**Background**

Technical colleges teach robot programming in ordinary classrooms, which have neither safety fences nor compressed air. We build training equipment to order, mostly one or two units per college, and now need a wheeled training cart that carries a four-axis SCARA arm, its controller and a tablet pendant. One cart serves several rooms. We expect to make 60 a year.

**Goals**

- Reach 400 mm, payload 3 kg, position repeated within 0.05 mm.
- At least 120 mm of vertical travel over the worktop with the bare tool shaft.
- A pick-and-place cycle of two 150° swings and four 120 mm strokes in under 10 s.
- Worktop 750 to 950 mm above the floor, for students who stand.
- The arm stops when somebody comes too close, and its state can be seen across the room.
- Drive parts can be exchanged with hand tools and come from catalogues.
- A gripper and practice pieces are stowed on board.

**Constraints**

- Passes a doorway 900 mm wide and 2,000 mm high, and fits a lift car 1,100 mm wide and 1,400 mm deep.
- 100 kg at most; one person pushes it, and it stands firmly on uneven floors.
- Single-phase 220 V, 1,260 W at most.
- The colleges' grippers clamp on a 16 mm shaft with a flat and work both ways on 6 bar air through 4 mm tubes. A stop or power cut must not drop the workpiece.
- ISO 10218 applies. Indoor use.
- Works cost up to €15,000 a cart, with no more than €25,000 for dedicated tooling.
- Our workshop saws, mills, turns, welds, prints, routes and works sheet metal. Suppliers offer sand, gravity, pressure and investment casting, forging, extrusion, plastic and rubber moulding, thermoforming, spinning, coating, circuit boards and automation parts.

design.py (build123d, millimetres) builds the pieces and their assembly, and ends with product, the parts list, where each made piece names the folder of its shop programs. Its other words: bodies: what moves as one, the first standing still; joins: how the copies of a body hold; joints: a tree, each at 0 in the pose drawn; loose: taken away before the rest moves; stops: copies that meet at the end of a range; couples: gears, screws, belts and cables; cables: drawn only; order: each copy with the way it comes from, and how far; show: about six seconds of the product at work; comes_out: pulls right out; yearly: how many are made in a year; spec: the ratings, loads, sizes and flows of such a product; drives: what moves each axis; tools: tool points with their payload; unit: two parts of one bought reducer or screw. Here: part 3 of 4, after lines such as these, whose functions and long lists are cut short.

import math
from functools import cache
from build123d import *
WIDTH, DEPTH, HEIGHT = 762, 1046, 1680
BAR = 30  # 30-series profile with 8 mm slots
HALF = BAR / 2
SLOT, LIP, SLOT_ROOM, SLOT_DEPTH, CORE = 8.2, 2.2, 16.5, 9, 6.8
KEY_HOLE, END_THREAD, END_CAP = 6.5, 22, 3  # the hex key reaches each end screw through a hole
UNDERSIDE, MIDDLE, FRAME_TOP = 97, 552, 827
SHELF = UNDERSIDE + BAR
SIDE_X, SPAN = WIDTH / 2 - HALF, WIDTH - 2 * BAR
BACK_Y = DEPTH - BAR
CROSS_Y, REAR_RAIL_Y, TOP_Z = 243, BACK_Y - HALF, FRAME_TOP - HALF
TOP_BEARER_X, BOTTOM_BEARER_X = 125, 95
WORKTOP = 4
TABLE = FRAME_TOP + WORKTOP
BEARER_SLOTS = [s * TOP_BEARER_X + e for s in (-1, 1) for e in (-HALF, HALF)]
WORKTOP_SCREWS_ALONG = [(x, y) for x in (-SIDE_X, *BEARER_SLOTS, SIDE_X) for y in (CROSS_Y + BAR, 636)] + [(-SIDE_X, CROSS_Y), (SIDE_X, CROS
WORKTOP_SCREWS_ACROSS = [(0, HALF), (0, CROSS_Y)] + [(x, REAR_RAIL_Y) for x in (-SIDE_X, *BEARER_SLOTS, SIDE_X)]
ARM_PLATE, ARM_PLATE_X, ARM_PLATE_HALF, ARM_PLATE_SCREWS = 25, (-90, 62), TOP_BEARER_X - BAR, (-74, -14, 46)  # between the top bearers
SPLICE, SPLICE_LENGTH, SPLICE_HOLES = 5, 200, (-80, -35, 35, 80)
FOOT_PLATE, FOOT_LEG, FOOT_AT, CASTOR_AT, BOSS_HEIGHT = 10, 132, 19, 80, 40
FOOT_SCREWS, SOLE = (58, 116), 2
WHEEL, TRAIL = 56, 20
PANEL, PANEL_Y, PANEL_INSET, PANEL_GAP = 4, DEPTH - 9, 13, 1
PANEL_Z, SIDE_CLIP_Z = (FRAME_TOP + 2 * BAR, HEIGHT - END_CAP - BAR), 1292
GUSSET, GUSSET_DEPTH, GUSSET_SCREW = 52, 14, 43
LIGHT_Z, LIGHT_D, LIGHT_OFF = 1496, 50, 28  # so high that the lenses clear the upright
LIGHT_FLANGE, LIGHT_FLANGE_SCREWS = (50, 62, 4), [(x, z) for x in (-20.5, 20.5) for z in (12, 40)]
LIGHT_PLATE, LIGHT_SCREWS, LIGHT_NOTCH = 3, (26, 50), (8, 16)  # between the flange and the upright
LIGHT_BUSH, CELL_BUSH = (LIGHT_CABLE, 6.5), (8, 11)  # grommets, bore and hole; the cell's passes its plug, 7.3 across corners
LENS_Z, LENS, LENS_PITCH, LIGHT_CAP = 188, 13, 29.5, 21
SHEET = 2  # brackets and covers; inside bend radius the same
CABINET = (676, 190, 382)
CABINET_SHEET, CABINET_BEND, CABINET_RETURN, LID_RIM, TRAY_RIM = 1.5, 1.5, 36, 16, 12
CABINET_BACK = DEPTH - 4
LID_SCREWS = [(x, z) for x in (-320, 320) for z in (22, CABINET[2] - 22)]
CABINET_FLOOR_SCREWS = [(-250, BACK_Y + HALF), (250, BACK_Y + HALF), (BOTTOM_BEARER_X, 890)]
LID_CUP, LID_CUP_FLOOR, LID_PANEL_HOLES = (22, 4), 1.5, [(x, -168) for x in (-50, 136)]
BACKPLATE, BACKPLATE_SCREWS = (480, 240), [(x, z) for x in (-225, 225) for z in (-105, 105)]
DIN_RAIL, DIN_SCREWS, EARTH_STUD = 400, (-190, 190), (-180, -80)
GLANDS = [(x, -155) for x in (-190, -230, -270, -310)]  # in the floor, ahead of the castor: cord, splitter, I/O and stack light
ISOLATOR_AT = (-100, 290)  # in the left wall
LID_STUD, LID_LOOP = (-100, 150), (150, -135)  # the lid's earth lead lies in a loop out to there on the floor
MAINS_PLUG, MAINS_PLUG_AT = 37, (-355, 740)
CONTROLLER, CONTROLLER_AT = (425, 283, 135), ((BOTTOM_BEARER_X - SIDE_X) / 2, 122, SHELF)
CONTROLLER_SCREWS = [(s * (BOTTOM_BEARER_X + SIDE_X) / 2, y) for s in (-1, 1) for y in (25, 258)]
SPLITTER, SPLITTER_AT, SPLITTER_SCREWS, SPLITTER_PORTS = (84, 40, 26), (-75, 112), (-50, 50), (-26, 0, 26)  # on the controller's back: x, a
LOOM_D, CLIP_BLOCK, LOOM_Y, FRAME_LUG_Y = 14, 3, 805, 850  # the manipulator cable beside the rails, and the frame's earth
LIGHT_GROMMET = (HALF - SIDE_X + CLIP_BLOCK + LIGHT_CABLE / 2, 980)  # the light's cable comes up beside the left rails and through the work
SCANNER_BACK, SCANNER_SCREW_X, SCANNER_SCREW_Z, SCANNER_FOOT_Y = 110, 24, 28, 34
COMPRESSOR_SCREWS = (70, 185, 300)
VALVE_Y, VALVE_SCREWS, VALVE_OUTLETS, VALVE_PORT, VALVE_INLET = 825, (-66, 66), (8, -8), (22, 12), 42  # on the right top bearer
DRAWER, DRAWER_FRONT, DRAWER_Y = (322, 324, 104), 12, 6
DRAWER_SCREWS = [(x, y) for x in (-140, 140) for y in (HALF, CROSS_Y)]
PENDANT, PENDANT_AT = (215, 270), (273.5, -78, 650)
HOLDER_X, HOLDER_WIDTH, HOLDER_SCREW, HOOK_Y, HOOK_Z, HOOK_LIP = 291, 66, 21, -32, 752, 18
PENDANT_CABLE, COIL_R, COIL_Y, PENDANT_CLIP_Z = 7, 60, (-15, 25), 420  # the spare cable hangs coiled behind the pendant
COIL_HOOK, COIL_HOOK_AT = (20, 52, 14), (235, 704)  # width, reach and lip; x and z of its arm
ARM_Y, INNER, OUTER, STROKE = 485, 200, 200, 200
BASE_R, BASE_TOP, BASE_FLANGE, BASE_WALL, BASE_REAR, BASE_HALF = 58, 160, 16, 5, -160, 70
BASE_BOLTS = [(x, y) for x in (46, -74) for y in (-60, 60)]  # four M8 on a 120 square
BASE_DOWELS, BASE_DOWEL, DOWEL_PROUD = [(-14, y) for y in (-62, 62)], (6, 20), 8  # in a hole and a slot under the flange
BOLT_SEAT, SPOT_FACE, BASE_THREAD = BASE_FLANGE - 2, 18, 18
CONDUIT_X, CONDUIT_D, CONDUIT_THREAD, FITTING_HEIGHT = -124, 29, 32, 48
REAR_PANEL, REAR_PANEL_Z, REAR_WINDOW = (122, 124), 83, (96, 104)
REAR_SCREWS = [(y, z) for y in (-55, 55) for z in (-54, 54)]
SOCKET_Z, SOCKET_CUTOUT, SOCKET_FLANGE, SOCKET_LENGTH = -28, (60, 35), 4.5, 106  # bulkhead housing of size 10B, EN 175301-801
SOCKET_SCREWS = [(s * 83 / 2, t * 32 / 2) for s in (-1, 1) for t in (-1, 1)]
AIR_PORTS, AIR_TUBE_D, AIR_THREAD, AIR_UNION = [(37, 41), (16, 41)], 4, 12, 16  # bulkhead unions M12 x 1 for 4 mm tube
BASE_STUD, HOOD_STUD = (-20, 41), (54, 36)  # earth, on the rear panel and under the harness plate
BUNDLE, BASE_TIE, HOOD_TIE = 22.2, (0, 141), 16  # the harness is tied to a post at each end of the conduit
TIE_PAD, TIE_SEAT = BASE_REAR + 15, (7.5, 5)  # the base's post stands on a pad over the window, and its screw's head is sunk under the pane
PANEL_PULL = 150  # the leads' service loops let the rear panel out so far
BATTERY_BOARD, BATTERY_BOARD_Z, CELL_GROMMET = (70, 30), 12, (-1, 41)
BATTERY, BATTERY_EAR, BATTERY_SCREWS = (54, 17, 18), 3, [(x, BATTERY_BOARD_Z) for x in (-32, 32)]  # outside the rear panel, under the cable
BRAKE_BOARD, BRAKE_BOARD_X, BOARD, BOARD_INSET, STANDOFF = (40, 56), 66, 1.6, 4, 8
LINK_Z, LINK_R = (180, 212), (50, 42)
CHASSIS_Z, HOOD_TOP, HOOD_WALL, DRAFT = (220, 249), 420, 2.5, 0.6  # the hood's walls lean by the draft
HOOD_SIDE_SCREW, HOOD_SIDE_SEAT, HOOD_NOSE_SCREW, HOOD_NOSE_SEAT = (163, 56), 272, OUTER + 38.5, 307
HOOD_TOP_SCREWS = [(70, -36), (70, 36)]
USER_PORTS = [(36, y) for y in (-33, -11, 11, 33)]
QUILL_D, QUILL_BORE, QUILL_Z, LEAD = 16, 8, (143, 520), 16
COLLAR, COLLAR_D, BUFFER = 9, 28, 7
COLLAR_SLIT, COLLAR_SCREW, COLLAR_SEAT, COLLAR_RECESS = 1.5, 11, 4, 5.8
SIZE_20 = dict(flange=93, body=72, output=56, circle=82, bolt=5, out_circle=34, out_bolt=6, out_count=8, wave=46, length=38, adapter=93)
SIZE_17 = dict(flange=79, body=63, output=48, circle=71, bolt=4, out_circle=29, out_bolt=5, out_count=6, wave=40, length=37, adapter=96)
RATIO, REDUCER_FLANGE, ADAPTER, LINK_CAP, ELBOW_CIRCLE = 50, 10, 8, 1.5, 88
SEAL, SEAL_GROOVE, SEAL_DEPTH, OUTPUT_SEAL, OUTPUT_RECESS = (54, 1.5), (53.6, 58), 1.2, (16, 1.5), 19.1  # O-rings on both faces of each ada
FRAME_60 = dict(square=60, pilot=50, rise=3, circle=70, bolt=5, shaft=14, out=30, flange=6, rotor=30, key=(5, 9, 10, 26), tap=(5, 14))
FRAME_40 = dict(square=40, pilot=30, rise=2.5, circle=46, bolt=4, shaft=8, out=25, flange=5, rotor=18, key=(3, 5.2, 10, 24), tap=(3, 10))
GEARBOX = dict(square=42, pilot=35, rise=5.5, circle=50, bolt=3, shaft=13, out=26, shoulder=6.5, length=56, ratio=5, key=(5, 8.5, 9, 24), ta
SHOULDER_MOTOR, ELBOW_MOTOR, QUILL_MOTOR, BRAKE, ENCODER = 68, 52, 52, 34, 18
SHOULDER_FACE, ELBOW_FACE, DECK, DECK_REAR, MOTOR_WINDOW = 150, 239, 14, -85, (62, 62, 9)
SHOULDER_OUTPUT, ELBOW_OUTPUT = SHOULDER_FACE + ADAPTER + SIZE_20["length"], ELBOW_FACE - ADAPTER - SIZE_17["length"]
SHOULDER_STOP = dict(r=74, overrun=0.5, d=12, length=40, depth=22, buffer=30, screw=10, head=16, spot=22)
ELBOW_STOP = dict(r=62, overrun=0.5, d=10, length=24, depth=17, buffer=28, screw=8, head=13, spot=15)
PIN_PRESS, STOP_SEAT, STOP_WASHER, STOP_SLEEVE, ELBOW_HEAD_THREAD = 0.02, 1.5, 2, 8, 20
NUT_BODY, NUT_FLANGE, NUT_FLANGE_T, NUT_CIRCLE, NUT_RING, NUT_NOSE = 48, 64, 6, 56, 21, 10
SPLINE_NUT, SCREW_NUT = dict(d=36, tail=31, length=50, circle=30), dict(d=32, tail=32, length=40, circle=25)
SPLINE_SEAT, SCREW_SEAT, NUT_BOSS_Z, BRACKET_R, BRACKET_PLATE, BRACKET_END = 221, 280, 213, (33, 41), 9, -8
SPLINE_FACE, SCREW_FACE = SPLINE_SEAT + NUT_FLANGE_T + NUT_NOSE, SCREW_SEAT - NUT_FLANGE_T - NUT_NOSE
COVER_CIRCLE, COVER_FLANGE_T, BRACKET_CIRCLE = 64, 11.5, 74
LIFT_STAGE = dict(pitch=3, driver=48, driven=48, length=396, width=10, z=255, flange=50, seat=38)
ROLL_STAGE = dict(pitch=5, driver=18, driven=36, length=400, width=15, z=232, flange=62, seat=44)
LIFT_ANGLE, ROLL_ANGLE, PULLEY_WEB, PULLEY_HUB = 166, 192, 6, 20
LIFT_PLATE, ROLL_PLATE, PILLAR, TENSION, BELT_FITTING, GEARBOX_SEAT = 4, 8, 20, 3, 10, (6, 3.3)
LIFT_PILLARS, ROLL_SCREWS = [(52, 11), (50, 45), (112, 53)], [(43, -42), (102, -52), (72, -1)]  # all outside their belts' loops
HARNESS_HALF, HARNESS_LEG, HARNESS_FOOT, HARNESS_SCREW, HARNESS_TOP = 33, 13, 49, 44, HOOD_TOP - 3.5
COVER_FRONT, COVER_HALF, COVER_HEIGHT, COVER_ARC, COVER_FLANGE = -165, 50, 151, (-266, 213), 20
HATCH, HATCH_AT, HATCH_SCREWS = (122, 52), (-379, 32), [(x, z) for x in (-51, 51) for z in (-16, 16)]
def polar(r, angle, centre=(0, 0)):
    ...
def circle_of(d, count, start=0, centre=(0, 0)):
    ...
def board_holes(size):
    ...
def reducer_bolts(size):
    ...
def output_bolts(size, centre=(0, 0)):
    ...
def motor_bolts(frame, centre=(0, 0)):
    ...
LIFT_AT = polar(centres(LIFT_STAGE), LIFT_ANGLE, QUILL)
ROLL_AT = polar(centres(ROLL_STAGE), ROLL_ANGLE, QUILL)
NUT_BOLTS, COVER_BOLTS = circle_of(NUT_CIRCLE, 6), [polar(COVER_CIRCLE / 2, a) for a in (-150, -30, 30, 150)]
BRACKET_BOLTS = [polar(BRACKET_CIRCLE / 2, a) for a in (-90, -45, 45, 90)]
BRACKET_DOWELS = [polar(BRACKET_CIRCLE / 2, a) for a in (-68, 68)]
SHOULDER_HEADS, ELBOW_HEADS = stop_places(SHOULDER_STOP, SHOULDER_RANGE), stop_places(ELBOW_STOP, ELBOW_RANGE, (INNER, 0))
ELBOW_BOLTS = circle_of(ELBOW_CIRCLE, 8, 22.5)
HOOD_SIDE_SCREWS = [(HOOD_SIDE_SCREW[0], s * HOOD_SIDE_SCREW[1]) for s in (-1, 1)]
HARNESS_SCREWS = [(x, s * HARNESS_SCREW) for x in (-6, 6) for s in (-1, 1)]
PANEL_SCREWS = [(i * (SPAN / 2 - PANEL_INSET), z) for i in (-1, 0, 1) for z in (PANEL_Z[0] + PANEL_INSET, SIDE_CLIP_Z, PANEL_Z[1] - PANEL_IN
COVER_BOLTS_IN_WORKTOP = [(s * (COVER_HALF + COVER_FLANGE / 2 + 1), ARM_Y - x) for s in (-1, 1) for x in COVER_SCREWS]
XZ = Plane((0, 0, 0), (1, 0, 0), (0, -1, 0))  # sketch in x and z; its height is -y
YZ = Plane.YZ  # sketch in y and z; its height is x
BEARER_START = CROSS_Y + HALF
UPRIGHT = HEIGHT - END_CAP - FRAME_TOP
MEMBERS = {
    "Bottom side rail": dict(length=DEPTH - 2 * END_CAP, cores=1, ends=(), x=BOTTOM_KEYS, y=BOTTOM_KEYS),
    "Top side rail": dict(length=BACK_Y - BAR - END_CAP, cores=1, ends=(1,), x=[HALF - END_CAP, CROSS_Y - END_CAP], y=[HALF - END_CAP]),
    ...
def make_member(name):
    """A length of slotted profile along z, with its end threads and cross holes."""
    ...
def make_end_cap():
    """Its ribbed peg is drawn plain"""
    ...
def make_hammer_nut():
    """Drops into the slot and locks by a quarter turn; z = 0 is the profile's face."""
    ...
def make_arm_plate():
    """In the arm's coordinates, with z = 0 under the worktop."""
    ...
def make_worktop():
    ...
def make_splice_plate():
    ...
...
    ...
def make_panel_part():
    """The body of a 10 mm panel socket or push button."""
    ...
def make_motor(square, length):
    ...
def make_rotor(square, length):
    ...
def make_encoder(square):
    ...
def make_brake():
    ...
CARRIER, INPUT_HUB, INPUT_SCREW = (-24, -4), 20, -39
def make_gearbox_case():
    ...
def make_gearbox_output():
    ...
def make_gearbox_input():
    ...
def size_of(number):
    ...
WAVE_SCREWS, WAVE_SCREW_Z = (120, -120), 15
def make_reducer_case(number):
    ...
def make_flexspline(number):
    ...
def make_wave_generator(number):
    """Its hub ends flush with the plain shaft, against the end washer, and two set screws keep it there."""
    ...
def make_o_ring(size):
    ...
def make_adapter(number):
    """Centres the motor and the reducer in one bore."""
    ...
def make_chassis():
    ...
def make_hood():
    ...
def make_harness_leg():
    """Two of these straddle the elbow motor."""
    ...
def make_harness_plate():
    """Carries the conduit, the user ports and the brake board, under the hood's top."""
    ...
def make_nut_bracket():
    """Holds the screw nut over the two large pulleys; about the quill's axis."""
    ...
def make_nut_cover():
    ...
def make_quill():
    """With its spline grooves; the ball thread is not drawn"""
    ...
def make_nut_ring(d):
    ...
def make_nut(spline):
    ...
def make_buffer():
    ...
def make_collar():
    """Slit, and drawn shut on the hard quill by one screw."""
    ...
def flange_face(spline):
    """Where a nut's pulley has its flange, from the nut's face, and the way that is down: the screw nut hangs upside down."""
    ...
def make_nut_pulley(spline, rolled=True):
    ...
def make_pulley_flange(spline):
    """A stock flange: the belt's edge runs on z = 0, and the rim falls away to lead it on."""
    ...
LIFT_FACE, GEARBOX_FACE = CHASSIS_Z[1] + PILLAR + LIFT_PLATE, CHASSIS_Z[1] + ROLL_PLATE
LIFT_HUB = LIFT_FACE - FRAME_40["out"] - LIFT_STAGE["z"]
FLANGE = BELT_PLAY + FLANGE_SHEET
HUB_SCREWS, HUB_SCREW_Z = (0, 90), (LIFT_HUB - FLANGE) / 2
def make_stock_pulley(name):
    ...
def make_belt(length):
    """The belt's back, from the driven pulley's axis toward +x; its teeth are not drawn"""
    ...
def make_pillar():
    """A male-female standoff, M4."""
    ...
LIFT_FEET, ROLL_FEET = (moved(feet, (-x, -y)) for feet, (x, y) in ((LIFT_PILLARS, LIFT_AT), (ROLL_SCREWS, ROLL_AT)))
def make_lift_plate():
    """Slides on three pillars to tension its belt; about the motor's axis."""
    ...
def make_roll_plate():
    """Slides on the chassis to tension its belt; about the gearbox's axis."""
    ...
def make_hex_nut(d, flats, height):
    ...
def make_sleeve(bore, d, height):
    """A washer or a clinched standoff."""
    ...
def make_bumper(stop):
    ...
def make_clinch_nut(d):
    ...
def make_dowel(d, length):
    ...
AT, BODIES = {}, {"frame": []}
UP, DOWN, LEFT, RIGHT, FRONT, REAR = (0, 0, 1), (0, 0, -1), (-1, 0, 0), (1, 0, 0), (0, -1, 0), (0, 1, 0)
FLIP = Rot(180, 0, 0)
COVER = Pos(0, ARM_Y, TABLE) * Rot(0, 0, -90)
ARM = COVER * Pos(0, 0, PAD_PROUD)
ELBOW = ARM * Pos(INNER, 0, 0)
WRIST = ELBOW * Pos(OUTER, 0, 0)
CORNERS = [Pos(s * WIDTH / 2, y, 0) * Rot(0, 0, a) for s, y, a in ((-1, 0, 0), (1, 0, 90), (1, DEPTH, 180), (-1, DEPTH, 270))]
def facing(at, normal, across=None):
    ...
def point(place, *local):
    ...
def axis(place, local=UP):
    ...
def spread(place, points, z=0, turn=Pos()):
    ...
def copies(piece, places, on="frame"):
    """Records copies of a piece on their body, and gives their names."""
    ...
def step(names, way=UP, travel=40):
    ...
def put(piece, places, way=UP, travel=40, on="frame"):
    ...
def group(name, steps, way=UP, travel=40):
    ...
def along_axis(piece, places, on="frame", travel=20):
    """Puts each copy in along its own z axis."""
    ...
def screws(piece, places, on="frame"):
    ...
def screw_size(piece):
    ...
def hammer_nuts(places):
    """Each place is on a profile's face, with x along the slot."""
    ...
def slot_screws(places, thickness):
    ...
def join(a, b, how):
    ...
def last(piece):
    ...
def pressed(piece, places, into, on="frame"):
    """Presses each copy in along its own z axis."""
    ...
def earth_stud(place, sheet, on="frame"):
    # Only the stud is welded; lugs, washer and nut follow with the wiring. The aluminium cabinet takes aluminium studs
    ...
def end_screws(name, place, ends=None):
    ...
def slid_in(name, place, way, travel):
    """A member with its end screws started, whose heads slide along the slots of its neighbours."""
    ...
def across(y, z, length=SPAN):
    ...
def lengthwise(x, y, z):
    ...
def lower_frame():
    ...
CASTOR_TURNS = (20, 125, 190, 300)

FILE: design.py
CASTORS = [Pos(point(c, CASTOR_AT, CASTOR_AT, CASTOR_TOP)) * Rot(0, 0, a) for c, a in zip(CORNERS, CASTOR_TURNS)]
AXLES = [c * Pos(TRAIL, 0, WHEEL / 2 - CASTOR_TOP) * Rot(90, 0, 0) for c in CASTORS]


def feet():
    steps = []
    for k, corner in enumerate(CORNERS):
        plate, fixings = corner * Pos(0, 0, CASTOR_TOP), [corner * p for s in FOOT_SCREWS for p in (facing((HALF, s, UNDERSIDE), DOWN, REAR), facing((s, HALF, UNDERSIDE), DOWN, RIGHT))]
        steps += hammer_nuts(fixings)
        steps += group(f"foot {k + 1}", put("Foot plate", plate) + put("Foot boss", plate * Pos(FOOT_AT, FOOT_AT), DOWN, 15), DOWN)
        join(last("Foot boss"), last("Foot plate"), "weld")  # a fillet round the boss
        steps += slot_screws(fixings, FOOT_PLATE)
        steps += step(copies("Castor stem", CASTORS[k]) + copies("Castor fork", CASTORS[k], f"castor {k + 1}") + copies("Castor wheel", AXLES[k], f"wheel {k + 1}"), DOWN, 20)  # the stem is set in thread lock
    for corner in CORNERS:
        steps += step([n for piece in ("Levelling foot", "Foot sole") for n in copies(piece, corner * Pos(FOOT_AT, FOOT_AT))], DOWN, 50)
    return steps


CAB = Pos(0, CABINET_BACK, SHELF)
BACK = CAB * XZ.location * Pos(0, CABINET[2] / 2, 0)
DIN = BACK * Pos(0, 0, CABINET_SHEET + PILLAR + SHEET)
GLAND_PLACES = spread(CAB, GLANDS, 0, FLIP)
ISOLATOR = CAB * facing((CABINET_SHEET - CABINET[0] / 2, *ISOLATOR_AT), LEFT, FRONT)
EARTH_STUDS = [DIN * Pos(*EARTH_STUD), CAB * Pos(-250, -90, CABINET_SHEET), CAB * facing((LID_STUD[0], -CABINET[1], LID_STUD[1]), REAR), CAB * facing((-CABINET[0] / 2, -150, 40), LEFT)]
FRAME_LUG = facing((-SIDE_X, FRAME_LUG_Y, SHELF), UP, REAR)


def cabinet():
    t, lid = CABINET_SHEET, CAB * Pos(0, -CABINET[1], 0)
    face = lid * XZ.location
    rail_screws = [(x, 0) for x in DIN_SCREWS]
    plate = put("Backplate", DIN * Pos(0, 0, -SHEET)) + earth_stud(EARTH_STUDS[0], "Backplate-1")
    plate += pressed("Clinch nut M4", spread(DIN, BACKPLATE_SCREWS) + spread(DIN, rail_screws, -SHEET, FLIP), "Backplate-1")
    plate += put("DIN rail", DIN, FRONT, 15) + screws("Button screw M4x6", spread(DIN, rail_screws, 1))
    for name, (x, *_) in MODULES.items():
        plate += put(name, DIN * Pos(x, 0, 0), RIGHT, DIN_RAIL / 2 - x + 50)
        join(last(name), "DIN rail-1", "clamp")  # by its own spring clip
    plate += along_axis("Pillar", spread(DIN, BACKPLATE_SCREWS, -SHEET, FLIP))
    fixings = [facing((x, y, SHELF), UP, RIGHT if y > BACK_Y else REAR) for x, y in CABINET_FLOOR_SCREWS]
    middle = CAB * Pos(0, -CABINET[1] / 2, 0)
    floor = put("Cabinet floor", middle) + earth_stud(EARTH_STUDS[1], "Cabinet floor-1")
    box = put("Cabinet", CAB) + earth_stud(EARTH_STUDS[3], "Cabinet-1") + group("cabinet floor", floor, DOWN, 20) + put("Cabinet roof", middle * Pos(0, 0, CABINET[2]) * FLIP, UP, 20)
    join(["Cabinet floor-1", "Cabinet roof-1"], "Cabinet-1", "weld")
    for x, z in LID_SCREWS:
        box += [{"put": copies("Clinch nut", face * Pos(x, z, -t) * FLIP), "path": [(0, 10, 0), (-math.copysign(40, x), 0, 0), (0, -40, 0)]}]
    join([f"Clinch nut-{k + 1}" for k in range(4)], "Cabinet-1", "press")
    box += along_axis("Cable gland", GLAND_PLACES) + [{"put": copies("Gland nut", [p * Pos(0, 0, -t) * FLIP for p in GLAND_PLACES]), "path": [(0, 0, 20), (40, 0, 0), (0, -80, 0)]}]
    box += [{"put": copies("Isolator", ISOLATOR), "path": [(80, 0, 0), (0, -140, 0)]}] + put("Isolator nut", ISOLATOR * Pos(0, 0, t), LEFT)
    steps = hammer_nuts([*fixings, FRAME_LUG]) + put("Earth lug", FRAME_LUG) + slot_screws([FRAME_LUG], 1.6) + group("cabinet", box, UP, 720)
    for piece, z in (("Washer M6", t), ("Button screw M6x10", t + 1.6)):
        steps += [{"put": copies(piece, [p * Pos(0, 0, z) for p in fixings]), "path": [(0, 0, 40), (0, -250, 0)]}]
    steps += group("backplate", plate, FRONT, 200) + screws("Button screw M4x8", spread(BACK, BACKPLATE_SCREWS, 0, FLIP))
    steps += group("lid", put("Cabinet lid", lid) + put("Lid panel", face * Pos(0, CABINET[2] / 2, t), FRONT, 10) + earth_stud(EARTH_STUDS[2], "Cabinet lid-1"), FRONT)
    join("Lid panel-1", "Cabinet lid-1", "weld")  # short seams along its edges
    return steps + along_axis("Lid cup", spread(face, LID_SCREWS, t)) + screws("Cap screw M6x10, bright", spread(face, LID_SCREWS, t + LID_CUP_FLOOR))


CONTROL = Pos(*CONTROLLER_AT)
CONTROLLER_TOP = SHELF + CONTROLLER[2]
SCAN = Pos(0, SCANNER_BACK, CONTROLLER_TOP)


def controls():
    fixings = spread(CONTROL, CONTROLLER_SCREWS, 0, Rot(0, 0, 90))
    parts = [n for piece in ("Controller", "Controller front", "Controller ports", "Controller plug", "Pendant plug") for n in copies(piece, CONTROL)]
    steps = hammer_nuts(fixings) + step(parts, UP, 720) + slot_screws(fixings, 3)
    splitter = facing((SPLITTER_AT[0], CONTROLLER_AT[1] + CONTROLLER[1], SHELF + SPLITTER_AT[1]), REAR, LEFT)
    steps += put("Mains splitter", splitter, REAR, 40) + screws("Button screw M4x8", spread(splitter, [(x, 0) for x in SPLITTER_SCREWS], 3))
    scanner = step(copies("Scanner", SCAN) + copies("Scanner display", SCAN) + copies("Scanner window", SCAN * Pos(0, -SCANNER[1] / 2, SCANNER[2])))
    scanner += put("Scanner bracket", SCAN, REAR, 10) + screws("Button screw M4x8", spread(SCAN * XZ.location, SCANNER_SCREWS, -SHEET, FLIP))
    return steps + group("scanner", scanner, UP, 600) + screws("Button screw M4x8", spread(CONTROL, SCANNER_FOOT, CONTROLLER[2] + SHEET))


AIR = Pos(SIDE_X, 0, MIDDLE + BAR)


def middle_rails():
    steps, travel = [], FRAME_TOP - MIDDLE + 50
    for y in (HALF, DEPTH - HALF):
        steps += slid_in("Middle cross rail", across(y, MIDDLE), UP, travel)
    for x in (-SIDE_X, SIDE_X):
        steps += slid_in("Middle side rail", lengthwise(x, BAR, MIDDLE), UP, travel)
    fixings = spread(AIR, [(0, y) for y in COMPRESSOR_SCREWS], 0, Rot(0, 0, 90))
    return steps + hammer_nuts(fixings) + step([n for piece in ("Air receiver", "Air pump", "Air regulator") for n in copies(piece, AIR)], UP, 370) + slot_screws(fixings, 4)


VALVE = facing((ARM_PLATE_HALF, VALVE_Y, TOP_Z - BAR), LEFT, FRONT)


def top_frame():
    bearers = [facing((s * TOP_BEARER_X, BEARER_START, TOP_Z - HALF), REAR, UP) for s in (-1, 1)]
    place = COVER * Pos(0, 0, -WORKTOP)
    plate = put("Arm plate", place) + pressed("Base dowel", spread(ARM, BASE_DOWELS, DOWEL_PROUD - BASE_DOWEL[1]), "Arm plate-1")
    plate += screws("Button screw M8x20", [place * facing((x, s * (ARM_PLATE_HALF + LIP), -HALF), (0, s, 0)) for s in (-1, 1) for x in ARM_PLATE_SCREWS])
    ladder = put("Top bearer", bearers[0]) + group("arm plate", plate, FRONT, 400)
    ladder += put("Top bearer", bearers[1], REAR, 360) + end_screws("Top bearer", bearers[0]) + end_screws("Top bearer", bearers[1])
    ladder += put("Bearer rail", across(CROSS_Y, TOP_Z), RIGHT, 540) + end_screws("Bearer rail", across(CROSS_Y, TOP_Z))
    fixings = spread(VALVE, [(x, 0) for x in VALVE_SCREWS])
    ladder += hammer_nuts(fixings) + put("Gripper valve", VALVE, LEFT, 30) + slot_screws(fixings, 3)
    steps = put("Top side rail", lengthwise(-SIDE_X, END_CAP, TOP_Z), FRONT, DEPTH) + group("bearers", ladder, FRONT, DEPTH)
    steps += slid_in("Cross rail", across(HALF, TOP_Z), FRONT, 50) + put("Top side rail", lengthwise(SIDE_X, END_CAP, TOP_Z), FRONT, DEPTH)
    steps += put("Rear top rail", across(REAR_RAIL_Y, TOP_Z, WIDTH - 2 * END_CAP), RIGHT, WIDTH + 10)
    hook = [facing((COIL_HOOK_AT[0], BAR, TOP_Z), REAR, RIGHT)]
    steps += hammer_nuts(hook) + [{"put": copies("Cable hook", Pos(COIL_HOOK_AT[0], BAR, TOP_Z)), "path": [(-60, 0, 0), (0, 60, 0), (0, 0, 130)]}] + slot_screws(hook, SHEET)
    steps += screws("Cap screw M8x70", [facing((s * SIDE_X, DEPTH - MEMBERS["Rear post"]["counterbore"][1], TOP_Z), REAR) for s in (-1, 1)])
    for k, s in enumerate((-1, 1)):
        steps += pressed("End cap", [facing((s * SIDE_X, END_CAP, TOP_Z), FRONT, UP)], f"Top side rail-{k + 1}")
    return steps + pressed("End cap", [facing((s * (WIDTH / 2 - END_CAP), REAR_RAIL_Y, TOP_Z), (s, 0, 0), UP) for s in (-1, 1)], "Rear top rail-1")


def drawer_and_worktop():
    place, hangers = Pos(0, DRAWER_Y, FRAME_TOP - BAR), spread(Pos(), DRAWER_SCREWS, FRAME_TOP - BAR, FLIP)
    steps = hammer_nuts(hangers) + put("Drawer housing", place, FRONT, 350) + slot_screws(hangers, 2)
    steps += group("drawer", put("Drawer", place, on="drawer") + put("Foam insert", place * Pos(0, 10 + FOAM[1] / 2, FOAM_Z), UP, 110, "drawer"), FRONT, 350)
    join("Foam insert-1", "Drawer-1", "rests")
    fixings = spread(Pos(), WORKTOP_SCREWS_ALONG, FRAME_TOP, Rot(0, 0, 90)) + spread(Pos(), WORKTOP_SCREWS_ACROSS, FRAME_TOP)
    return steps + hammer_nuts(fixings) + put("Worktop", Pos(0, 0, FRAME_TOP)) + slot_screws(fixings, WORKTOP)


LIGHT = Pos(-SIDE_X, BACK_Y - LIGHT_OFF, LIGHT_Z)
LIGHT_RING = LENS_PITCH - LENS

def back_frame():
    y, pane = DEPTH - HALF, Pos(0, PANEL_Y, 0) * XZ.location
    uprights = [Pos(s * SIDE_X, y, FRAME_TOP) for s in (-1, 1)]
    frame = put("Upright", uprights[0]) + slid_in("Middle cross rail", across(y, FRAME_TOP + BAR), DOWN, 90) + slid_in("Cross rail", across(y, PANEL_Z[1] + HALF), UP, 50)
    frame += put("Upright", uprights[1], UP, UPRIGHT + 10)
    for k, place in enumerate(uprights):
        frame += pressed("End cap", [place * Pos(0, 0, UPRIGHT)], f"Upright-{k + 1}")
    corners = [(-SPAN / 2, PANEL_Z[0]), (SPAN / 2, PANEL_Z[0]), (SPAN / 2, PANEL_Z[1]), (-SPAN / 2, PANEL_Z[1])]
    clips = [(0, PANEL_Z[0]), (SPAN / 2, SIDE_CLIP_Z), (0, PANEL_Z[1]), (-SPAN / 2, SIDE_CLIP_Z)]
    for k, places in enumerate(zip(corners, clips)):
        gusset, clip = (pane * Pos(*p) * Rot(0, 0, 90 * k) for p in places)
        fixings = [gusset * facing((GUSSET_SCREW, 0, GUSSET_SLOT), REAR, RIGHT), gusset * facing((0, GUSSET_SCREW, GUSSET_SLOT), RIGHT, REAR), clip * facing((CLIP_SCREW, 0, GUSSET_SLOT), REAR, RIGHT)]
        frame += hammer_nuts(fixings) + put("Gusset", gusset, FRONT) + put("Panel clip", clip, FRONT) + slot_screws(fixings, 4)
    frame += put("Back panel", pane * Pos(0, PANEL_Z[0], -PANEL), REAR) + screws("Cap screw M5x25", spread(pane, PANEL_SCREWS, GUSSET_DEPTH))
    frame += along_axis("Washer M5", spread(pane, PANEL_SCREWS, -PANEL, FLIP)) + along_axis("Nut M5", spread(pane, PANEL_SCREWS, -PANEL - 1, FLIP))
    steps = group("back frame", frame)
    for s in (-1, 1):
        plate = facing((s * WIDTH / 2, y, TOP_Z), (s, 0, 0), UP)
        fixings = spread(plate, [(x, 0) for x in SPLICE_HOLES])
        steps += hammer_nuts(fixings) + put("Splice plate", plate, (s, 0, 0), 15) + slot_screws(fixings, SPLICE)
    steps += pressed("Cable bush", [Pos(*LIGHT_GROMMET, FRAME_TOP)], "Worktop-1")
    light = copies("Light base", LIGHT)
    for k, colour in enumerate(("Green", "Amber", "Red")):
        light += copies(f"{colour} lens", LIGHT * Pos(0, 0, LENS_Z + k * LENS_PITCH)) + copies("Light ring" if k < 2 else "Light cap", LIGHT * Pos(0, 0, LENS_Z + k * LENS_PITCH + LENS))
    fixings = [LIGHT * facing((0, LIGHT_OFF, z), FRONT, UP) for z in LIGHT_SCREWS]
    plate = LIGHT * Pos(0, LIGHT_OFF, 0) * XZ.location
    steps += hammer_nuts(fixings) + put("Light plate", plate, FRONT, 15) + slot_screws(fixings, LIGHT_PLATE)
    return steps + step(light, FRONT) + screws("Button screw M4x8", spread(plate, LIGHT_FLANGE_SCREWS, LIGHT_PLATE + LIGHT_FLANGE[2]))


SHOULDER_DRIVE, ELBOW_DRIVE = ARM * Pos(0, 0, SHOULDER_FACE), ELBOW * Pos(0, 0, ELBOW_FACE) * FLIP


def set_screw(piece, place, z, seat, on):
    return screws(piece, [place * facing((seat + screw_size(piece)[2], 0, z), RIGHT)], on)


def joint_drive(name, place, number, length, on, output_on, way):
    """Motor, adapter, wave generator and reducer, joined on the bench."""
    rotor, gear, hub_end = f"{name.lower()} rotor", place * Pos(0, 0, ADAPTER), place * Pos(0, 0, FRAME_60["out"])
    steps = step(copies(f"{name} motor", place, on) + copies(f"{name} rotor", place, rotor) + copies(f"{name} encoder", place * Pos(0, 0, -length), on))
    steps += put("O-ring", place * Pos(0, 0, SEAL_DEPTH / 2), way, 40, on) + put(f"{name} adapter", place, way, 40, on)
    steps += screws("Cap screw M5x12, thread lock", spread(place, motor_bolts(FRAME_60), -FRAME_60["flange"], FLIP), on)
    steps += put(f"{name} wave generator", gear, way, 30, rotor) + put("Shaft washer", hub_end, way, 10, rotor) + screws("Cap screw M5x12, thread lock", [hub_end * Pos(0, 0, 2)], rotor)
    join(f"{name} wave generator-1", f"{name} rotor-1", "glue")  # retaining compound
    for angle in WAVE_SCREWS:
        steps += set_screw("Set screw M4x5, thread lock", gear * Rot(0, 0, angle), WAVE_SCREW_Z, FRAME_60["shaft"] / 2, rotor)
    steps += put("O-ring", gear * Pos(0, 0, SEAL_DEPTH / 2), way, 40, on)
    steps += step(copies(f"{name} reducer", gear, on) + copies(f"{name} flexspline", gear, output_on), way, 45)
    bolts = spread(gear, reducer_bolts(size_of(number)), REDUCER_FLANGE)
    if number == 20:
        return group("shoulder drive", steps, way, 130) + screws("Cap screw M5x30, thread lock", bolts, on)
    steps += screws("Cap screw M4x16, thread lock", bolts, on)
    return group("elbow drive", steps, way, 130) + screws("Cap screw M4x16, thread lock", spread(gear, ELBOW_BOLTS), on)


def stop_pin(name, stop, underside, link, on):
    place = underside * Pos(stop["r"], 0, 0) * FLIP
    steps = pressed(f"{name} stop pin", [place * Pos(0, 0, -stop["depth"])], link, on) + along_axis(f"{name} bumper", [place], on)
    join(f"{name} bumper-1", f"{name} stop pin-1", "glue")
    return steps


def board_on(piece, sheet, place, size, on):
    """A board on four clinched standoffs; place lies on the sheet's far face."""
    steps = put("Standoff", spread(place, board_holes(size)), axis(place, DOWN), 15, on)
    join(steps[0]["put"], sheet, "press")
    return steps + put(piece, place * Pos(0, 0, STANDOFF), axis(place), 30, on) + screws("Button screw M3x6", spread(place, board_holes(size), STANDOFF + BOARD), on)


REAR_FACE = ARM * YZ.location * Pos(0, REAR_PANEL_Z, BASE_REAR - SHEET)


def base():
    steps = put("Base", ARM) + joint_drive("Shoulder", SHOULDER_DRIVE, 20, SHOULDER_MOTOR, "frame", "inner link", UP)
    posts = lambda z: spread(ARM, SHOULDER_HEADS, BASE_TOP - STOP_SEAT + z)
    steps += along_axis("Washer M10", posts(0)) + along_axis("Stop sleeve", posts(STOP_WASHER)) + screws("Cap screw M10x30, thread lock", posts(STOP_WASHER + STOP_SLEEVE))
    steps += along_axis("Conduit fitting", [ARM * Pos(CONDUIT_X, 0, BASE_TOP)])
    tie, socket = ARM * YZ.location * Pos(*BASE_TIE), REAR_FACE * Pos(0, SOCKET_Z, 0)
    steps += put("Base tie post", tie * Pos(0, 0, TIE_PAD), DOWN, 150) + screws("Cap screw M4x16, thread lock", [tie * Pos(0, 0, BASE_REAR + TIE_SEAT[1]) * FLIP])
    panel = put("Rear panel", REAR_FACE) + earth_stud(REAR_FACE * Pos(*BASE_STUD, SHEET), "Rear panel-1") + pressed("Clinch nut M4", spread(socket, SOCKET_SCREWS, SHEET) + spread(REAR_FACE, BATTERY_SCREWS, SHEET), "Rear panel-1")
    panel += along_axis("Air fitting", spread(REAR_FACE, AIR_PORTS, 0, FLIP)) + along_axis("Air fitting nut", spread(REAR_FACE, AIR_PORTS, SHEET))
    panel += pressed("Panel grommet", [REAR_FACE * Pos(*CELL_GROMMET, 0)], "Rear panel-1")
    panel += board_on("Battery board", "Rear panel-1", REAR_FACE * Pos(0, BATTERY_BOARD_Z, 0), BATTERY_BOARD, "frame")
    panel += along_axis("Battery", [REAR_FACE * Pos(0, BATTERY_BOARD_Z, 0) * FLIP]) + screws("Button screw M4x8", spread(REAR_FACE, BATTERY_SCREWS, -BATTERY_EAR, FLIP))
    panel += put("Base socket", socket, REAR, 30) + screws("Button screw M4x10", spread(socket, SOCKET_SCREWS, -SOCKET_FLANGE, FLIP))
    # The cell is plugged in on the bench, and the harness while the panel stands off
    return steps + group("rear panel", panel, REAR, PANEL_PULL) + screws("Button screw M4x8", spread(REAR_FACE, REAR_SCREWS, 0, FLIP))


OUT = "outer link"
ROLL_FACE = GEARBOX_FACE + GEARBOX["length"]
HARNESS = ELBOW * Pos(0, 0, HARNESS_TOP)


def belt(name, stage, angle):
    # Endless: it is slipped slack over a flange on the bench, goes in with that pulley, and is drawn tight by sliding the drive
    return [{"put": copies(name, WRIST * Pos(0, 0, stage["z"]) * Rot(0, 0, angle), OUT), "in_place": "wound"}]


def quill_motor(name, place, screw):
    brake = copies("Lift brake", place * Pos(0, 0, -QUILL_MOTOR), OUT) if name == "Lift" else []
    unit = copies(f"{name} motor", place, OUT) + copies(f"{name} rotor", place, f"{name.lower()} rotor") + brake + copies(f"{name} encoder", place * Pos(0, 0, -QUILL_MOTOR - BRAKE * len(brake)), OUT)
    return step(unit) + screws(screw, spread(place, motor_bolts(FRAME_40), -FRAME_40["flange"], FLIP), OUT)


def washered(screw, places):
    return along_axis("Washer M4", places, OUT) + screws(screw, [p * Pos(0, 0, 0.8) for p in places], OUT)


def lift_drive():
    """Motor and brake on their sliding plate. The pulley is keyed, sits against an end washer, and has two set screws in its hub."""
    on, at = "lift rotor", ELBOW * Pos(*LIFT_AT)
    pulley = at * Pos(0, 0, LIFT_STAGE["z"])
    end = pulley * Pos(0, 0, LIFT_HUB) * FLIP
    steps = put("Lift plate", at * Pos(0, 0, LIFT_FACE - LIFT_PLATE), on=OUT) + quill_motor("Lift", at * Pos(0, 0, LIFT_FACE) * FLIP, "Cap screw M4x10, thread lock")
    steps += put("Lift motor pulley", pulley, DOWN, 30, on) + along_axis("Pulley washer", [end], on) + screws("Cap screw M3x10, thread lock", [end * Pos(0, 0, 2)], on)
    for angle, length, seat in zip(HUB_SCREWS, (4, 6), (FRAME_40["key"][1], FRAME_40["shaft"] / 2)):
        steps += set_screw(f"Set screw M3x{length}, thread lock", pulley * Rot(0, 0, angle), HUB_SCREW_Z, seat, on)
    # The belt came in on the screw nut's pulley; the drive is let down into its slack end, nearer the quill, and drawn back
    nearer = axis(ELBOW, (*polar(-1, LIFT_ANGLE), 0))
    way_in = {"put": ["@lift drive"], "path": [tuple(round(BELT_FITTING * v, 2) for v in nearer), (0, 0, 160)]}
    steps = along_axis("Pillar", spread(ELBOW, LIFT_PILLARS, CHASSIS_Z[1]), OUT) + [{"group": "lift drive", "steps": steps}, way_in] + belt("Lift belt", LIFT_STAGE, LIFT_ANGLE)
    return steps + washered("Cap screw M4x12, thread lock", spread(ELBOW, LIFT_PILLARS, LIFT_FACE))


def roll_drive():
    """Motor and gearbox on their sliding plate. The gearbox's bearings take the belt's pull, 300 N at peak."""
    on, at = "roll pinion", ELBOW * Pos(*ROLL_AT)
    box, plate, end = at * Pos(0, 0, GEARBOX_FACE) * FLIP, at * Pos(0, 0, CHASSIS_Z[1]), at * Pos(0, 0, ROLL_STAGE["z"] - FLANGE) * FLIP
    steps = put("Roll plate", plate, on=OUT) + step(copies("Roll gearbox", box, OUT) + copies("Roll gearbox output", box, on) + copies("Roll gearbox input", box, "roll rotor"))
    steps += screws("Cap screw M3x10, thread lock", spread(plate, motor_bolts(GEARBOX), GEARBOX_SEAT[1], FLIP), OUT)
    steps += quill_motor("Roll", at * Pos(0, 0, ROLL_FACE) * FLIP, "Cap screw M4x12, thread lock") + set_screw("Set screw M3x4, thread lock", box, INPUT_SCREW, FRAME_40["key"][1], "roll rotor")
    steps += put("Roll pinion", at * Pos(0, 0, ROLL_STAGE["z"]), DOWN, 30, on) + along_axis("Shaft washer", [end], on) + screws("Button screw M5x12, thread lock", [end * Pos(0, 0, 2)], on)
    return group("roll drive", steps + belt("Roll belt", ROLL_STAGE, ROLL_ANGLE), UP, 110) + washered("Cap screw M4x16, thread lock", spread(ELBOW, ROLL_SCREWS, GEARBOX_FACE))


def quill_nut(name, place, nut, way):
    """A nut in its ring, with its flanged pulley and its buffer. The ring's screws have low heads, which the spline nut's flange passes over."""
    on, face = f"{name.lower()} nut", place * Pos(0, 0, NUT_FLANGE_T + NUT_NOSE)
    steps = step(copies(f"{name} nut ring", place, OUT) + copies(f"{name} nut", place, on), way, 80) + screws("Button screw M4x12, thread lock", spread(place, NUT_BOLTS, NUT_FLANGE_T), OUT)
    under, down = flange_face(nut is SPLINE_NUT)
    pulley = put(f"{name} pulley flange", face * Pos(0, 0, under) * (FLIP if down > 0 else Pos()), on=on) + put(f"{name} nut pulley", face, UP, 10, on)
    join(f"{name} nut pulley-1", f"{name} pulley flange-1", "stake")  # its lip is rolled over
    steps += group(f"{name.lower()} nut pulley", pulley, way, 40) + screws("Cap screw M4x12, thread lock", spread(face, circle_of(nut["circle"], 6), PULLEY_WEB), on)
    steps += put("Buffer", face * Pos(0, 0, -nut["length"] - BUFFER), axis(place, DOWN), 15, on)
    join(last("Buffer"), f"{name} nut-1", "glue")
    return steps


def harness_bracket():
    under_top = HARNESS * Pos(0, 0, -SHEET)
    steps = put("Harness plate", HARNESS, on=OUT) + put("Harness leg", [ELBOW, ELBOW * Rot(0, 0, 180)], DOWN, 20, OUT)
    join(["Harness leg-1", "Harness leg-2"], "Harness plate-1", "weld")  # spot welds
    steps += earth_stud(under_top * Pos(*HOOD_STUD) * FLIP, "Harness plate-1", OUT) + pressed("Clinch nut M4", spread(under_top, HOOD_TOP_SCREWS, 0, FLIP), "Harness plate-1", OUT)
    steps += along_axis("Conduit fitting", [HARNESS], OUT) + along_axis("Conduit nut", [under_top * FLIP], OUT)
    steps += along_axis("Air fitting", spread(HARNESS, USER_PORTS[:2]), OUT) + along_axis("User socket", spread(HARNESS, USER_PORTS[2:3]), OUT, 25) + along_axis("Brake button", spread(HARNESS, USER_PORTS[3:]), OUT, 25)
    steps += along_axis("Air fitting nut", spread(under_top, USER_PORTS[:2], 0, FLIP), OUT) + along_axis("Panel nut", spread(under_top, USER_PORTS[2:], 0, FLIP), OUT)
    tie = HARNESS * facing((0, HARNESS_HALF, -HOOD_TIE), FRONT, RIGHT)
    steps += put("Hood tie post", tie, DOWN, 170, OUT) + screws("Button screw M4x8", [tie * Pos(0, 0, -SHEET) * FLIP], OUT)
    steps += board_on("Brake board", "Harness plate-1", HARNESS * Pos(BRAKE_BOARD_X, 0, 0) * FLIP, BRAKE_BOARD, OUT)
    return group("harness bracket", steps, UP, 150) + screws("Cap screw M4x10, thread lock", spread(ELBOW, HARNESS_SCREWS, CHASSIS_Z[1] + SHEET), OUT)


def outer_link():
    z0, z1 = CHASSIS_Z
    steps = put("Chassis", ELBOW, on=OUT) + pressed("Bracket dowel", spread(WRIST, BRACKET_DOWELS, z1 - 6), "Chassis-1", OUT) + stop_pin("Elbow", ELBOW_STOP, ELBOW * Pos(0, 0, z0), "Chassis-1", OUT)
    steps += joint_drive("Elbow", ELBOW_DRIVE, 17, ELBOW_MOTOR, OUT, "inner link", DOWN)
    steps += quill_nut("Spline", WRIST * Pos(0, 0, SPLINE_SEAT), SPLINE_NUT, UP) + roll_drive()
    steps += group("screw nut", put("Nut bracket", WRIST, on=OUT) + quill_nut("Screw", WRIST * Pos(0, 0, SCREW_SEAT) * FLIP, SCREW_NUT, DOWN), UP, 100)
    steps += screws("Cap screw M4x35, thread lock", spread(WRIST, BRACKET_BOLTS, z0, FLIP), OUT) + lift_drive()
    steps += put("Nut cover", WRIST * Pos(0, 0, NUT_BOSS_Z), DOWN, 40, OUT) + screws("Button screw M3x16", spread(WRIST, COVER_BOLTS, NUT_BOSS_Z - COVER_FLANGE_T, FLIP), OUT)
    steps += put("Quill", WRIST * Pos(0, 0, QUILL_Z[0]), UP, 250, "quill")
    for z, way, travel in ((SPLINE_FACE - SPLINE_NUT["length"] - BUFFER - COLLAR, DOWN, 45), (SCREW_FACE + SCREW_NUT["length"] + BUFFER + STROKE, UP, 15)):
        steps += put("Collar", WRIST * Pos(0, 0, z), way, travel, "quill") + screws("Cap screw M3x10, thread lock", [WRIST * XZ.location * Pos(COLLAR_SCREW, z + COLLAR / 2, COLLAR_SEAT)], "quill")
        join(last("Collar"), "Quill-1", "clamp")
    steps += harness_bracket() + put("Hood", ELBOW, UP, 290, OUT)
    steps += screws("Cap screw M3x30", spread(ELBOW, HOOD_SIDE_SCREWS, HOOD_SIDE_SEAT), OUT) + screws("Cap screw M3x25", [ELBOW * Pos(HOOD_NOSE_SCREW, 0, HOOD_NOSE_SEAT)], OUT)
    return steps + screws("Button screw M4x8", spread(ELBOW, HOOD_TOP_SCREWS, HOOD_TOP), OUT)


def arm():
    on, (z0, z1) = "inner link", LINK_Z
    steps = base() + put("Output O-ring", ARM * Pos(0, 0, SHOULDER_OUTPUT + SEAL_DEPTH / 2), UP, 10, on)
    steps += group("inner link", put("Inner link", ARM, on=on) + stop_pin("Shoulder", SHOULDER_STOP, ARM * Pos(0, 0, z0), "Inner link-1", on))
    steps += screws("Cap screw M6x16, thread lock", spread(ARM, output_bolts(SIZE_20), SHOULDER_OUTPUT + SIZE_20["out_bolt"] + 2), on)
    steps += put("Link cap", ARM * Pos(0, 0, z1 - LINK_CAP), UP, 10, on)
    steps += screws("Cap screw M8x16, thread lock", spread(ARM, ELBOW_HEADS, z1 - STOP_SEAT), on)
    steps += put("Output O-ring", ELBOW * Pos(0, 0, ELBOW_OUTPUT - SEAL_DEPTH / 2), UP, 30, on) + group("outer link", outer_link(), UP, 100)
    steps += screws("Cap screw M5x16, thread lock", spread(ELBOW, output_bolts(SIZE_17), ELBOW_OUTPUT - SIZE_17["out_bolt"] - 2, FLIP), on) + put("Link cap", ELBOW * Pos(0, 0, z0), DOWN, 10, on)
    join(["Link cap-1", "Link cap-2"], "Inner link-1", "glue")  # bedded in silicone, and prised out to reach the screws
    return group("arm", steps) + along_axis("Washer M8", spread(ARM, BASE_BOLTS, BOLT_SEAT)) + screws("Cap screw M8x30, thread lock", spread(ARM, BASE_BOLTS, BOLT_SEAT + 1.6))


HAND = Pos(*PENDANT_AT)


def covers_and_pendant():
    cover, hatches = put("Cover top", COVER), [COVER * facing((HATCH_AT[0], s * COVER_HALF, HATCH_AT[1]), (0, s, 0), RIGHT) for s in (1, -1)]
    for side, hatch in zip(("Cover left side", "Cover right side"), hatches):
        cover += group(side.lower(), put(side, COVER) + pressed("Clinch nut M4", spread(hatch, HATCH_SCREWS, -SHEET, FLIP), f"{side}-1"), axis(hatch), 15)
        join(f"{side}-1", "Cover top-1", "weld")  # corner seams, ground flush
    cover += along_axis("Hatch", hatches)
    for hatch in hatches:
        cover += screws("Button screw M4x8", spread(hatch, HATCH_SCREWS, SHEET))
    steps = group("cable cover", cover, UP, 170) + screws("Button screw M5x12, thread lock", spread(Pos(), COVER_BOLTS_IN_WORKTOP, TABLE + SHEET))
    steps += [{"put": copies("Nut M5", spread(Pos(), COVER_BOLTS_IN_WORKTOP, FRAME_TOP, FLIP)), "path": [(0, 0, -80), (-WIDTH / 2 - 100, 0, 0)]}]
    steps += put("Corner guard", [c * Pos(0, 0, TABLE) for c in CORNERS[:2]], UP, 30)
    join(["Corner guard-1", "Corner guard-2"], "Worktop-1", "glue")  # foam tape
    fixings = [facing((HOLDER_X + s * HOLDER_SCREW, 0, TOP_Z), FRONT, RIGHT) for s in (-1, 1)]
    steps += hammer_nuts(fixings) + put("Pendant holder", Pos(HOLDER_X, 0, TOP_Z), FRONT, 20) + slot_screws(fixings, SHEET)
    steps += put("Mains plug", facing((*MAINS_PLUG_AT, MAINS_PLUG / 2), FRONT, RIGHT), LEFT, 80)
    stop = HAND * Pos(*STOP_AT, PENDANT[1] / 2)
    pendant = [n for piece in ("Pendant", "Pendant screen", "Pendant keys") for n in copies(piece, HAND, "pendant")]
    return steps + step(pendant + copies("Stop button collar", stop, "pendant") + copies("Emergency stop button", stop * Pos(0, 0, 9), "pendant"), UP, 360)


def cable_clips():
    """They hold the manipulator cable along the left rails and under a top bearer and the light's on its way up, and take the pull of the pendant's on the right post."""
    x, steps = HALF - SIDE_X, []
    clips = [("Bottom side rail-1", facing((x, y, UNDERSIDE + HALF), RIGHT, REAR)) for y in (560, 700)]
    clips += [("Middle side rail-1", facing((x, LOOM_Y, MIDDLE + HALF), RIGHT, UP)), ("Top bearer-1", facing((BEARER_SLOTS[0], LOOM_Y, FRAME_TOP - 2 * BAR), DOWN, RIGHT))]
    for member, place in clips:
        steps += along_axis("Cable clip", [place])
        join(last("Cable clip"), member, "clamp")
    steps += [{"put": copies("Light cable clip", facing((x, LIGHT_GROMMET[1], MIDDLE - HALF), RIGHT, UP)), "path": [(20, 0, 0), (0, 0, 80), (-100, 0, 0)]}]
    join("Light cable clip-1", "Middle side rail-1", "clamp")
    join("Pendant cable clip-1", "Front post-2", "clamp")
    return steps + along_axis("Pendant cable clip", [facing((-x, HALF, PENDANT_CLIP_Z), LEFT, UP)])


ORDER = lower_frame() + feet() + cabinet() + controls() + middle_rails() + top_frame() + drawer_and_worktop() + back_frame() + arm() + cable_clips() + covers_and_pendant()

if __name__ == "__main__":
    assembly = Compound(children=[
        *[at * make_member("Bottom bearer") for at in AT["Bottom bearer"]],  # Bottom bearer
        *[at * make_member("Bottom cross rail") for at in AT["Bottom cross rail"]],  # Bottom cross rail
        *[at * make_member("Bottom side rail") for at in AT["Bottom side rail"]],  # Bottom side rail
        *[at * make_member("Front post") for at in AT["Front post"]],  # Front post
        *[at * make_member("Rear post") for at in AT["Rear post"]],  # Rear post
        *[at * make_end_cap() for at in AT["End cap"]],  # End cap
        *[at * make_hammer_nut() for at in AT["Hammer nut"]],  # Hammer nut
        *[at * make_foot_plate() for at in AT["Foot plate"]],  # Foot plate
        *[at * make_foot_boss() for at in AT["Foot boss"]],  # Foot boss
        *[at * make_castor_stem() for at in AT["Castor stem"]],  # Castor stem
        *[at * make_castor_fork() for at in AT["Castor fork"]],  # Castor fork
        *[at * make_castor_wheel() for at in AT["Castor wheel"]],  # Castor wheel
        *[at * make_levelling_foot() for at in AT["Levelling foot"]],  # Levelling foot
        *[at * make_foot_sole() for at in AT["Foot sole"]],  # Foot sole
        *[at * make_backplate() for at in AT["Backplate"]],  # Backplate
        *[at * make_earth_stud() for at in AT["Earth stud"]],  # Earth stud
        *[at * make_earth_stud() for at in AT["Cabinet earth stud"]],  # Cabinet earth stud
        *[at * make_clinch_nut(4) for at in AT["Clinch nut M4"]],  # Clinch nut M4
        *[at * make_din_rail() for at in AT["DIN rail"]],  # DIN rail
        *[at * make_module("Terminal block") for at in AT["Terminal block"]],  # Terminal block
        *[at * make_module("Breaker") for at in AT["Breaker"]],  # Breaker
        *[at * make_module("Mains filter") for at in AT["Mains filter"]],  # Mains filter
        *[at * make_module("Power supply") for at in AT["Power supply"]],  # Power supply
        *[at * make_cabinet_end(True) for at in AT["Cabinet floor"]],  # Cabinet floor
        *[at * make_cabinet() for at in AT["Cabinet"]],  # Cabinet
        *[at * make_cabinet_end(False) for at in AT["Cabinet roof"]],  # Cabinet roof
        *[at * make_clinch_nut(6) for at in AT["Clinch nut"]],  # Clinch nut
        *[at * make_gland() for at in AT["Cable gland"]],  # Cable gland
        *[at * make_hex_nut(16, 24, 8) for at in AT["Gland nut"]],  # Gland nut
        *[at * make_isolator() for at in AT["Isolator"]],  # Isolator
        *[at * make_hex_nut(22, 27, 5) for at in AT["Isolator nut"]],  # Isolator nut
        *[at * make_earth_lug() for at in AT["Earth lug"]],  # Earth lug
        *[at * make_sleeve(6.4, 12, 1.6) for at in AT["Washer M6"]],  # Washer M6
        *[at * make_pillar() for at in AT["Pillar"]],  # Pillar
        *[at * make_cabinet_lid() for at in AT["Cabinet lid"]],  # Cabinet lid
        *[at * make_lid_panel() for at in AT["Lid panel"]],  # Lid panel
        *[at * make_lid_cup() for at in AT["Lid cup"]],  # Lid cup
        *[at * make_controller() for at in AT["Controller"]],  # Controller
        *[at * make_controller_front() for at in AT["Controller front"]],  # Controller front
        *[at * make_controller_ports() for at in AT["Controller ports"]],  # Controller ports
        *[at * make_controller_plug() for at in AT["Controller plug"]],  # Controller plug
        *[at * make_pendant_plug() for at in AT["Pendant plug"]],  # Pendant plug
        *[at * make_splitter() for at in AT["Mains splitter"]],  # Mains splitter
        *[at * make_scanner() for at in AT["Scanner"]],  # Scanner
        *[at * make_scanner_display() for at in AT["Scanner display"]],  # Scanner display
        *[at * make_scanner_window() for at in AT["Scanner window"]],  # Scanner window
        *[at * make_scanner_bracket() for at in AT["Scanner bracket"]],  # Scanner bracket
        *[at * make_member("Middle cross rail") for at in AT["Middle cross rail"]],  # Middle cross rail
        *[at * make_member("Middle side rail") for at in AT["Middle side rail"]],  # Middle side rail
        *[at * make_receiver() for at in AT["Air receiver"]],  # Air receiver
        *[at * make_pump() for at in AT["Air pump"]],  # Air pump
        *[at * make_regulator() for at in AT["Air regulator"]],  # Air regulator
        *[at * make_member("Top bearer") for at in AT["Top bearer"]],  # Top bearer
        *[at * make_arm_plate() for at in AT["Arm plate"]],  # Arm plate
        *[at * make_dowel(*BASE_DOWEL) for at in AT["Base dowel"]],  # Base dowel
        *[at * make_valve() for at in AT["Gripper valve"]],  # Gripper valve
        *[at * make_member("Bearer rail") for at in AT["Bearer rail"]],  # Bearer rail
        *[at * make_member("Top side rail") for at in AT["Top side rail"]],  # Top side rail
        *[at * make_member("Cross rail") for at in AT["Cross rail"]],  # Cross rail
        *[at * make_member("Rear top rail") for at in AT["Rear top rail"]],  # Rear top rail
        *[at * make_drawer_housing() for at in AT["Drawer housing"]],  # Drawer housing
        *[at * make_drawer() for at in AT["Drawer"]],  # Drawer
        *[at * make_foam_insert() for at in AT["Foam insert"]],  # Foam insert
        *[at * make_worktop() for at in AT["Worktop"]],  # Worktop
        *[at * make_member("Upright") for at in AT["Upright"]],  # Upright
        *[at * make_gusset() for at in AT["Gusset"]],  # Gusset
        *[at * make_panel_clip() for at in AT["Panel clip"]],  # Panel clip
        *[at * make_back_panel() for at in AT["Back panel"]],  # Back panel
        *[at * make_sleeve(5.3, 10, 1) for at in AT["Washer M5"]],  # Washer M5
        *[at * make_hex_nut(5, 8, 4.7) for at in AT["Nut M5"]],  # Nut M5
        *[at * make_splice_plate() for at in AT["Splice plate"]],  # Splice plate
        *[at * make_cable_bush(LIGHT_BUSH, WORKTOP) for at in AT["Cable bush"]],  # Cable bush
        *[at * make_light_plate() for at in AT["Light plate"]],  # Light plate
        *[at * make_light_base() for at in AT["Light base"]],  # Light base
        *[at * make_light_tier(LENS) for at in AT["Green lens"]],  # Green lens
        *[at * make_light_tier(LIGHT_RING) for at in AT["Light ring"]],  # Light ring
        *[at * make_light_tier(LENS) for at in AT["Amber lens"]],  # Amber lens
        *[at * make_light_tier(LENS) for at in AT["Red lens"]],  # Red lens
        *[at * make_light_tier(LIGHT_CAP) for at in AT["Light cap"]],  # Light cap
        *[at * make_base() for at in AT["Base"]],  # Base
        *[at * make_motor(60, SHOULDER_MOTOR) for at in AT["Shoulder motor"]],  # Shoulder motor
        *[at * make_rotor(60, SHOULDER_MOTOR) for at in AT["Shoulder rotor"]],  # Shoulder rotor
        *[at * make_encoder(60) for at in AT["Shoulder encoder"]],  # Shoulder encoder
        *[at * make_adapter(20) for at in AT["Shoulder adapter"]],  # Shoulder adapter
        *[at * make_wave_generator(20) for at in AT["Shoulder wave generator"]],  # Shoulder wave generator
        *[at * make_sleeve(5.3, 18, 2) for at in AT["Shaft washer"]],  # Shaft washer
        *[at * make_o_ring(SEAL) for at in AT["O-ring"]],  # O-ring
        *[at * make_o_ring(OUTPUT_SEAL) for at in AT["Output O-ring"]],  # Output O-ring
        *[at * make_reducer_case(20) for at in AT["Shoulder reducer"]],  # Shoulder reducer
        *[at * make_flexspline(20) for at in AT["Shoulder flexspline"]],  # Shoulder flexspline
        *[at * make_sleeve(10.5, 20, STOP_WASHER) for at in AT["Washer M10"]],  # Washer M10
        *[at * make_sleeve(10.2, SHOULDER_STOP["head"], STOP_SLEEVE) for at in AT["Stop sleeve"]],  # Stop sleeve
        *[at * make_conduit_fitting() for at in AT["Conduit fitting"]],  # Conduit fitting
        *[at * make_rear_panel() for at in AT["Rear panel"]],  # Rear panel
        *[at * make_air_fitting() for at in AT["Air fitting"]],  # Air fitting
        *[at * make_hex_nut(AIR_THREAD, 14, 4) for at in AT["Air fitting nut"]],  # Air fitting nut
        *[at * make_cable_bush(CELL_BUSH, SHEET) for at in AT["Panel grommet"]],  # Panel grommet
        *[at * make_tie_post(CONDUIT_X - TIE_PAD) for at in AT["Base tie post"]],  # Base tie post
        *[at * make_hex_nut(10, 16, 5) for at in AT["Panel nut"]],  # Panel nut
        *[at * make_sleeve(3, 4.2, STANDOFF) for at in AT["Standoff"]],  # Standoff
        *[at * make_board(BATTERY_BOARD) for at in AT["Battery board"]],  # Battery board
        *[at * make_battery() for at in AT["Battery"]],  # Battery
        *[at * make_socket() for at in AT["Base socket"]],  # Base socket
        *[at * make_inner_link() for at in AT["Inner link"]],  # Inner link

        *[at * make_dowel(SHOULDER_STOP["d"], SHOULDER_STOP["length"]) for at in AT["Shoulder stop pin"]],  # Shoulder stop pin
        *[at * make_bumper(SHOULDER_STOP) for at in AT["Shoulder bumper"]],  # Shoulder bumper
        *[at * make_link_cap() for at in AT["Link cap"]],  # Link cap
        *[at * make_chassis() for at in AT["Chassis"]],  # Chassis
        *[at * make_dowel(4, 10) for at in AT["Bracket dowel"]],  # Bracket dowel
        *[at * make_dowel(ELBOW_STOP["d"], ELBOW_STOP["length"]) for at in AT["Elbow stop pin"]],  # Elbow stop pin
        *[at * make_bumper(ELBOW_STOP) for at in AT["Elbow bumper"]],  # Elbow bumper
        *[at * make_motor(60, ELBOW_MOTOR) for at in AT["Elbow motor"]],  # Elbow motor
        *[at * make_rotor(60, ELBOW_MOTOR) for at in AT["Elbow rotor"]],  # Elbow rotor
        *[at * make_encoder(60) for at in AT["Elbow encoder"]],  # Elbow encoder
        *[at * make_adapter(17) for at in AT["Elbow adapter"]],  # Elbow adapter
        *[at * make_wave_generator(17) for at in AT["Elbow wave generator"]],  # Elbow wave generator
        *[at * make_reducer_case(17) for at in AT["Elbow reducer"]],  # Elbow reducer
        *[at * make_flexspline(17) for at in AT["Elbow flexspline"]],  # Elbow flexspline
        *[at * make_nut_ring(SPLINE_NUT["d"]) for at in AT["Spline nut ring"]],  # Spline nut ring
        *[at * make_nut(True) for at in AT["Spline nut"]],  # Spline nut
        *[at * make_nut_pulley(True) for at in AT["Spline nut pulley"]],  # Spline nut pulley
        *[at * make_pulley_flange(True) for at in AT["Spline pulley flange"]],  # Spline pulley flange
        *[at * make_buffer() for at in AT["Buffer"]],  # Buffer
        *[at * make_sleeve(4.3, 9, 0.8) for at in AT["Washer M4"]],  # Washer M4
        *[at * make_nut_bracket() for at in AT["Nut bracket"]],  # Nut bracket
        *[at * make_nut_ring(SCREW_NUT["d"]) for at in AT["Screw nut ring"]],  # Screw nut ring
        *[at * make_nut(False) for at in AT["Screw nut"]],  # Screw nut
        *[at * make_nut_pulley(False) for at in AT["Screw nut pulley"]],  # Screw nut pulley
        *[at * make_pulley_flange(False) for at in AT["Screw pulley flange"]],  # Screw pulley flange
        *[at * make_nut_cover() for at in AT["Nut cover"]],  # Nut cover
        *[at * make_brake() for at in AT["Lift brake"]],  # Lift brake
        *[at * make_motor(40, QUILL_MOTOR) for at in AT["Lift motor"]],  # Lift motor
        *[at * make_rotor(40, QUILL_MOTOR) for at in AT["Lift rotor"]],  # Lift rotor
        *[at * make_encoder(40) for at in AT["Lift encoder"]],  # Lift encoder
        *[at * make_lift_plate() for at in AT["Lift plate"]],  # Lift plate
        *[at * make_stock_pulley("Lift motor pulley") for at in AT["Lift motor pulley"]],  # Lift motor pulley
        *[at * make_sleeve(3.2, 12, 2) for at in AT["Pulley washer"]],  # Pulley washer
        *[at * make_belt(LIFT_STAGE["length"]) for at in AT["Lift belt"]],  # Lift belt
        *[at * make_motor(40, QUILL_MOTOR) for at in AT["Roll motor"]],  # Roll motor
        *[at * make_rotor(40, QUILL_MOTOR) for at in AT["Roll rotor"]],  # Roll rotor
        *[at * make_encoder(40) for at in AT["Roll encoder"]],  # Roll encoder
        *[at * make_roll_plate() for at in AT["Roll plate"]],  # Roll plate
        *[at * make_gearbox_case() for at in AT["Roll gearbox"]],  # Roll gearbox
        *[at * make_gearbox_output() for at in AT["Roll gearbox output"]],  # Roll gearbox output
        *[at * make_gearbox_input() for at in AT["Roll gearbox input"]],  # Roll gearbox input
        *[at * make_stock_pulley("Roll pinion") for at in AT["Roll pinion"]],  # Roll pinion
        *[at * make_belt(ROLL_STAGE["length"]) for at in AT["Roll belt"]],  # Roll belt
        *[at * make_quill() for at in AT["Quill"]],  # Quill
        *[at * make_collar() for at in AT["Collar"]],  # Collar
        *[at * make_harness_plate() for at in AT["Harness plate"]],  # Harness plate
        *[at * make_harness_leg() for at in AT["Harness leg"]],  # Harness leg
        *[at * make_tie_post(HARNESS_HALF) for at in AT["Hood tie post"]],  # Hood tie post
        *[at * make_hex_nut(CONDUIT_THREAD, 38, 6) for at in AT["Conduit nut"]],  # Conduit nut
        *[at * make_panel_part() for at in AT["User socket"]],  # User socket
        *[at * make_panel_part() for at in AT["Brake button"]],  # Brake button
        *[at * make_board(BRAKE_BOARD) for at in AT["Brake board"]],  # Brake board
        *[at * make_hood() for at in AT["Hood"]],  # Hood
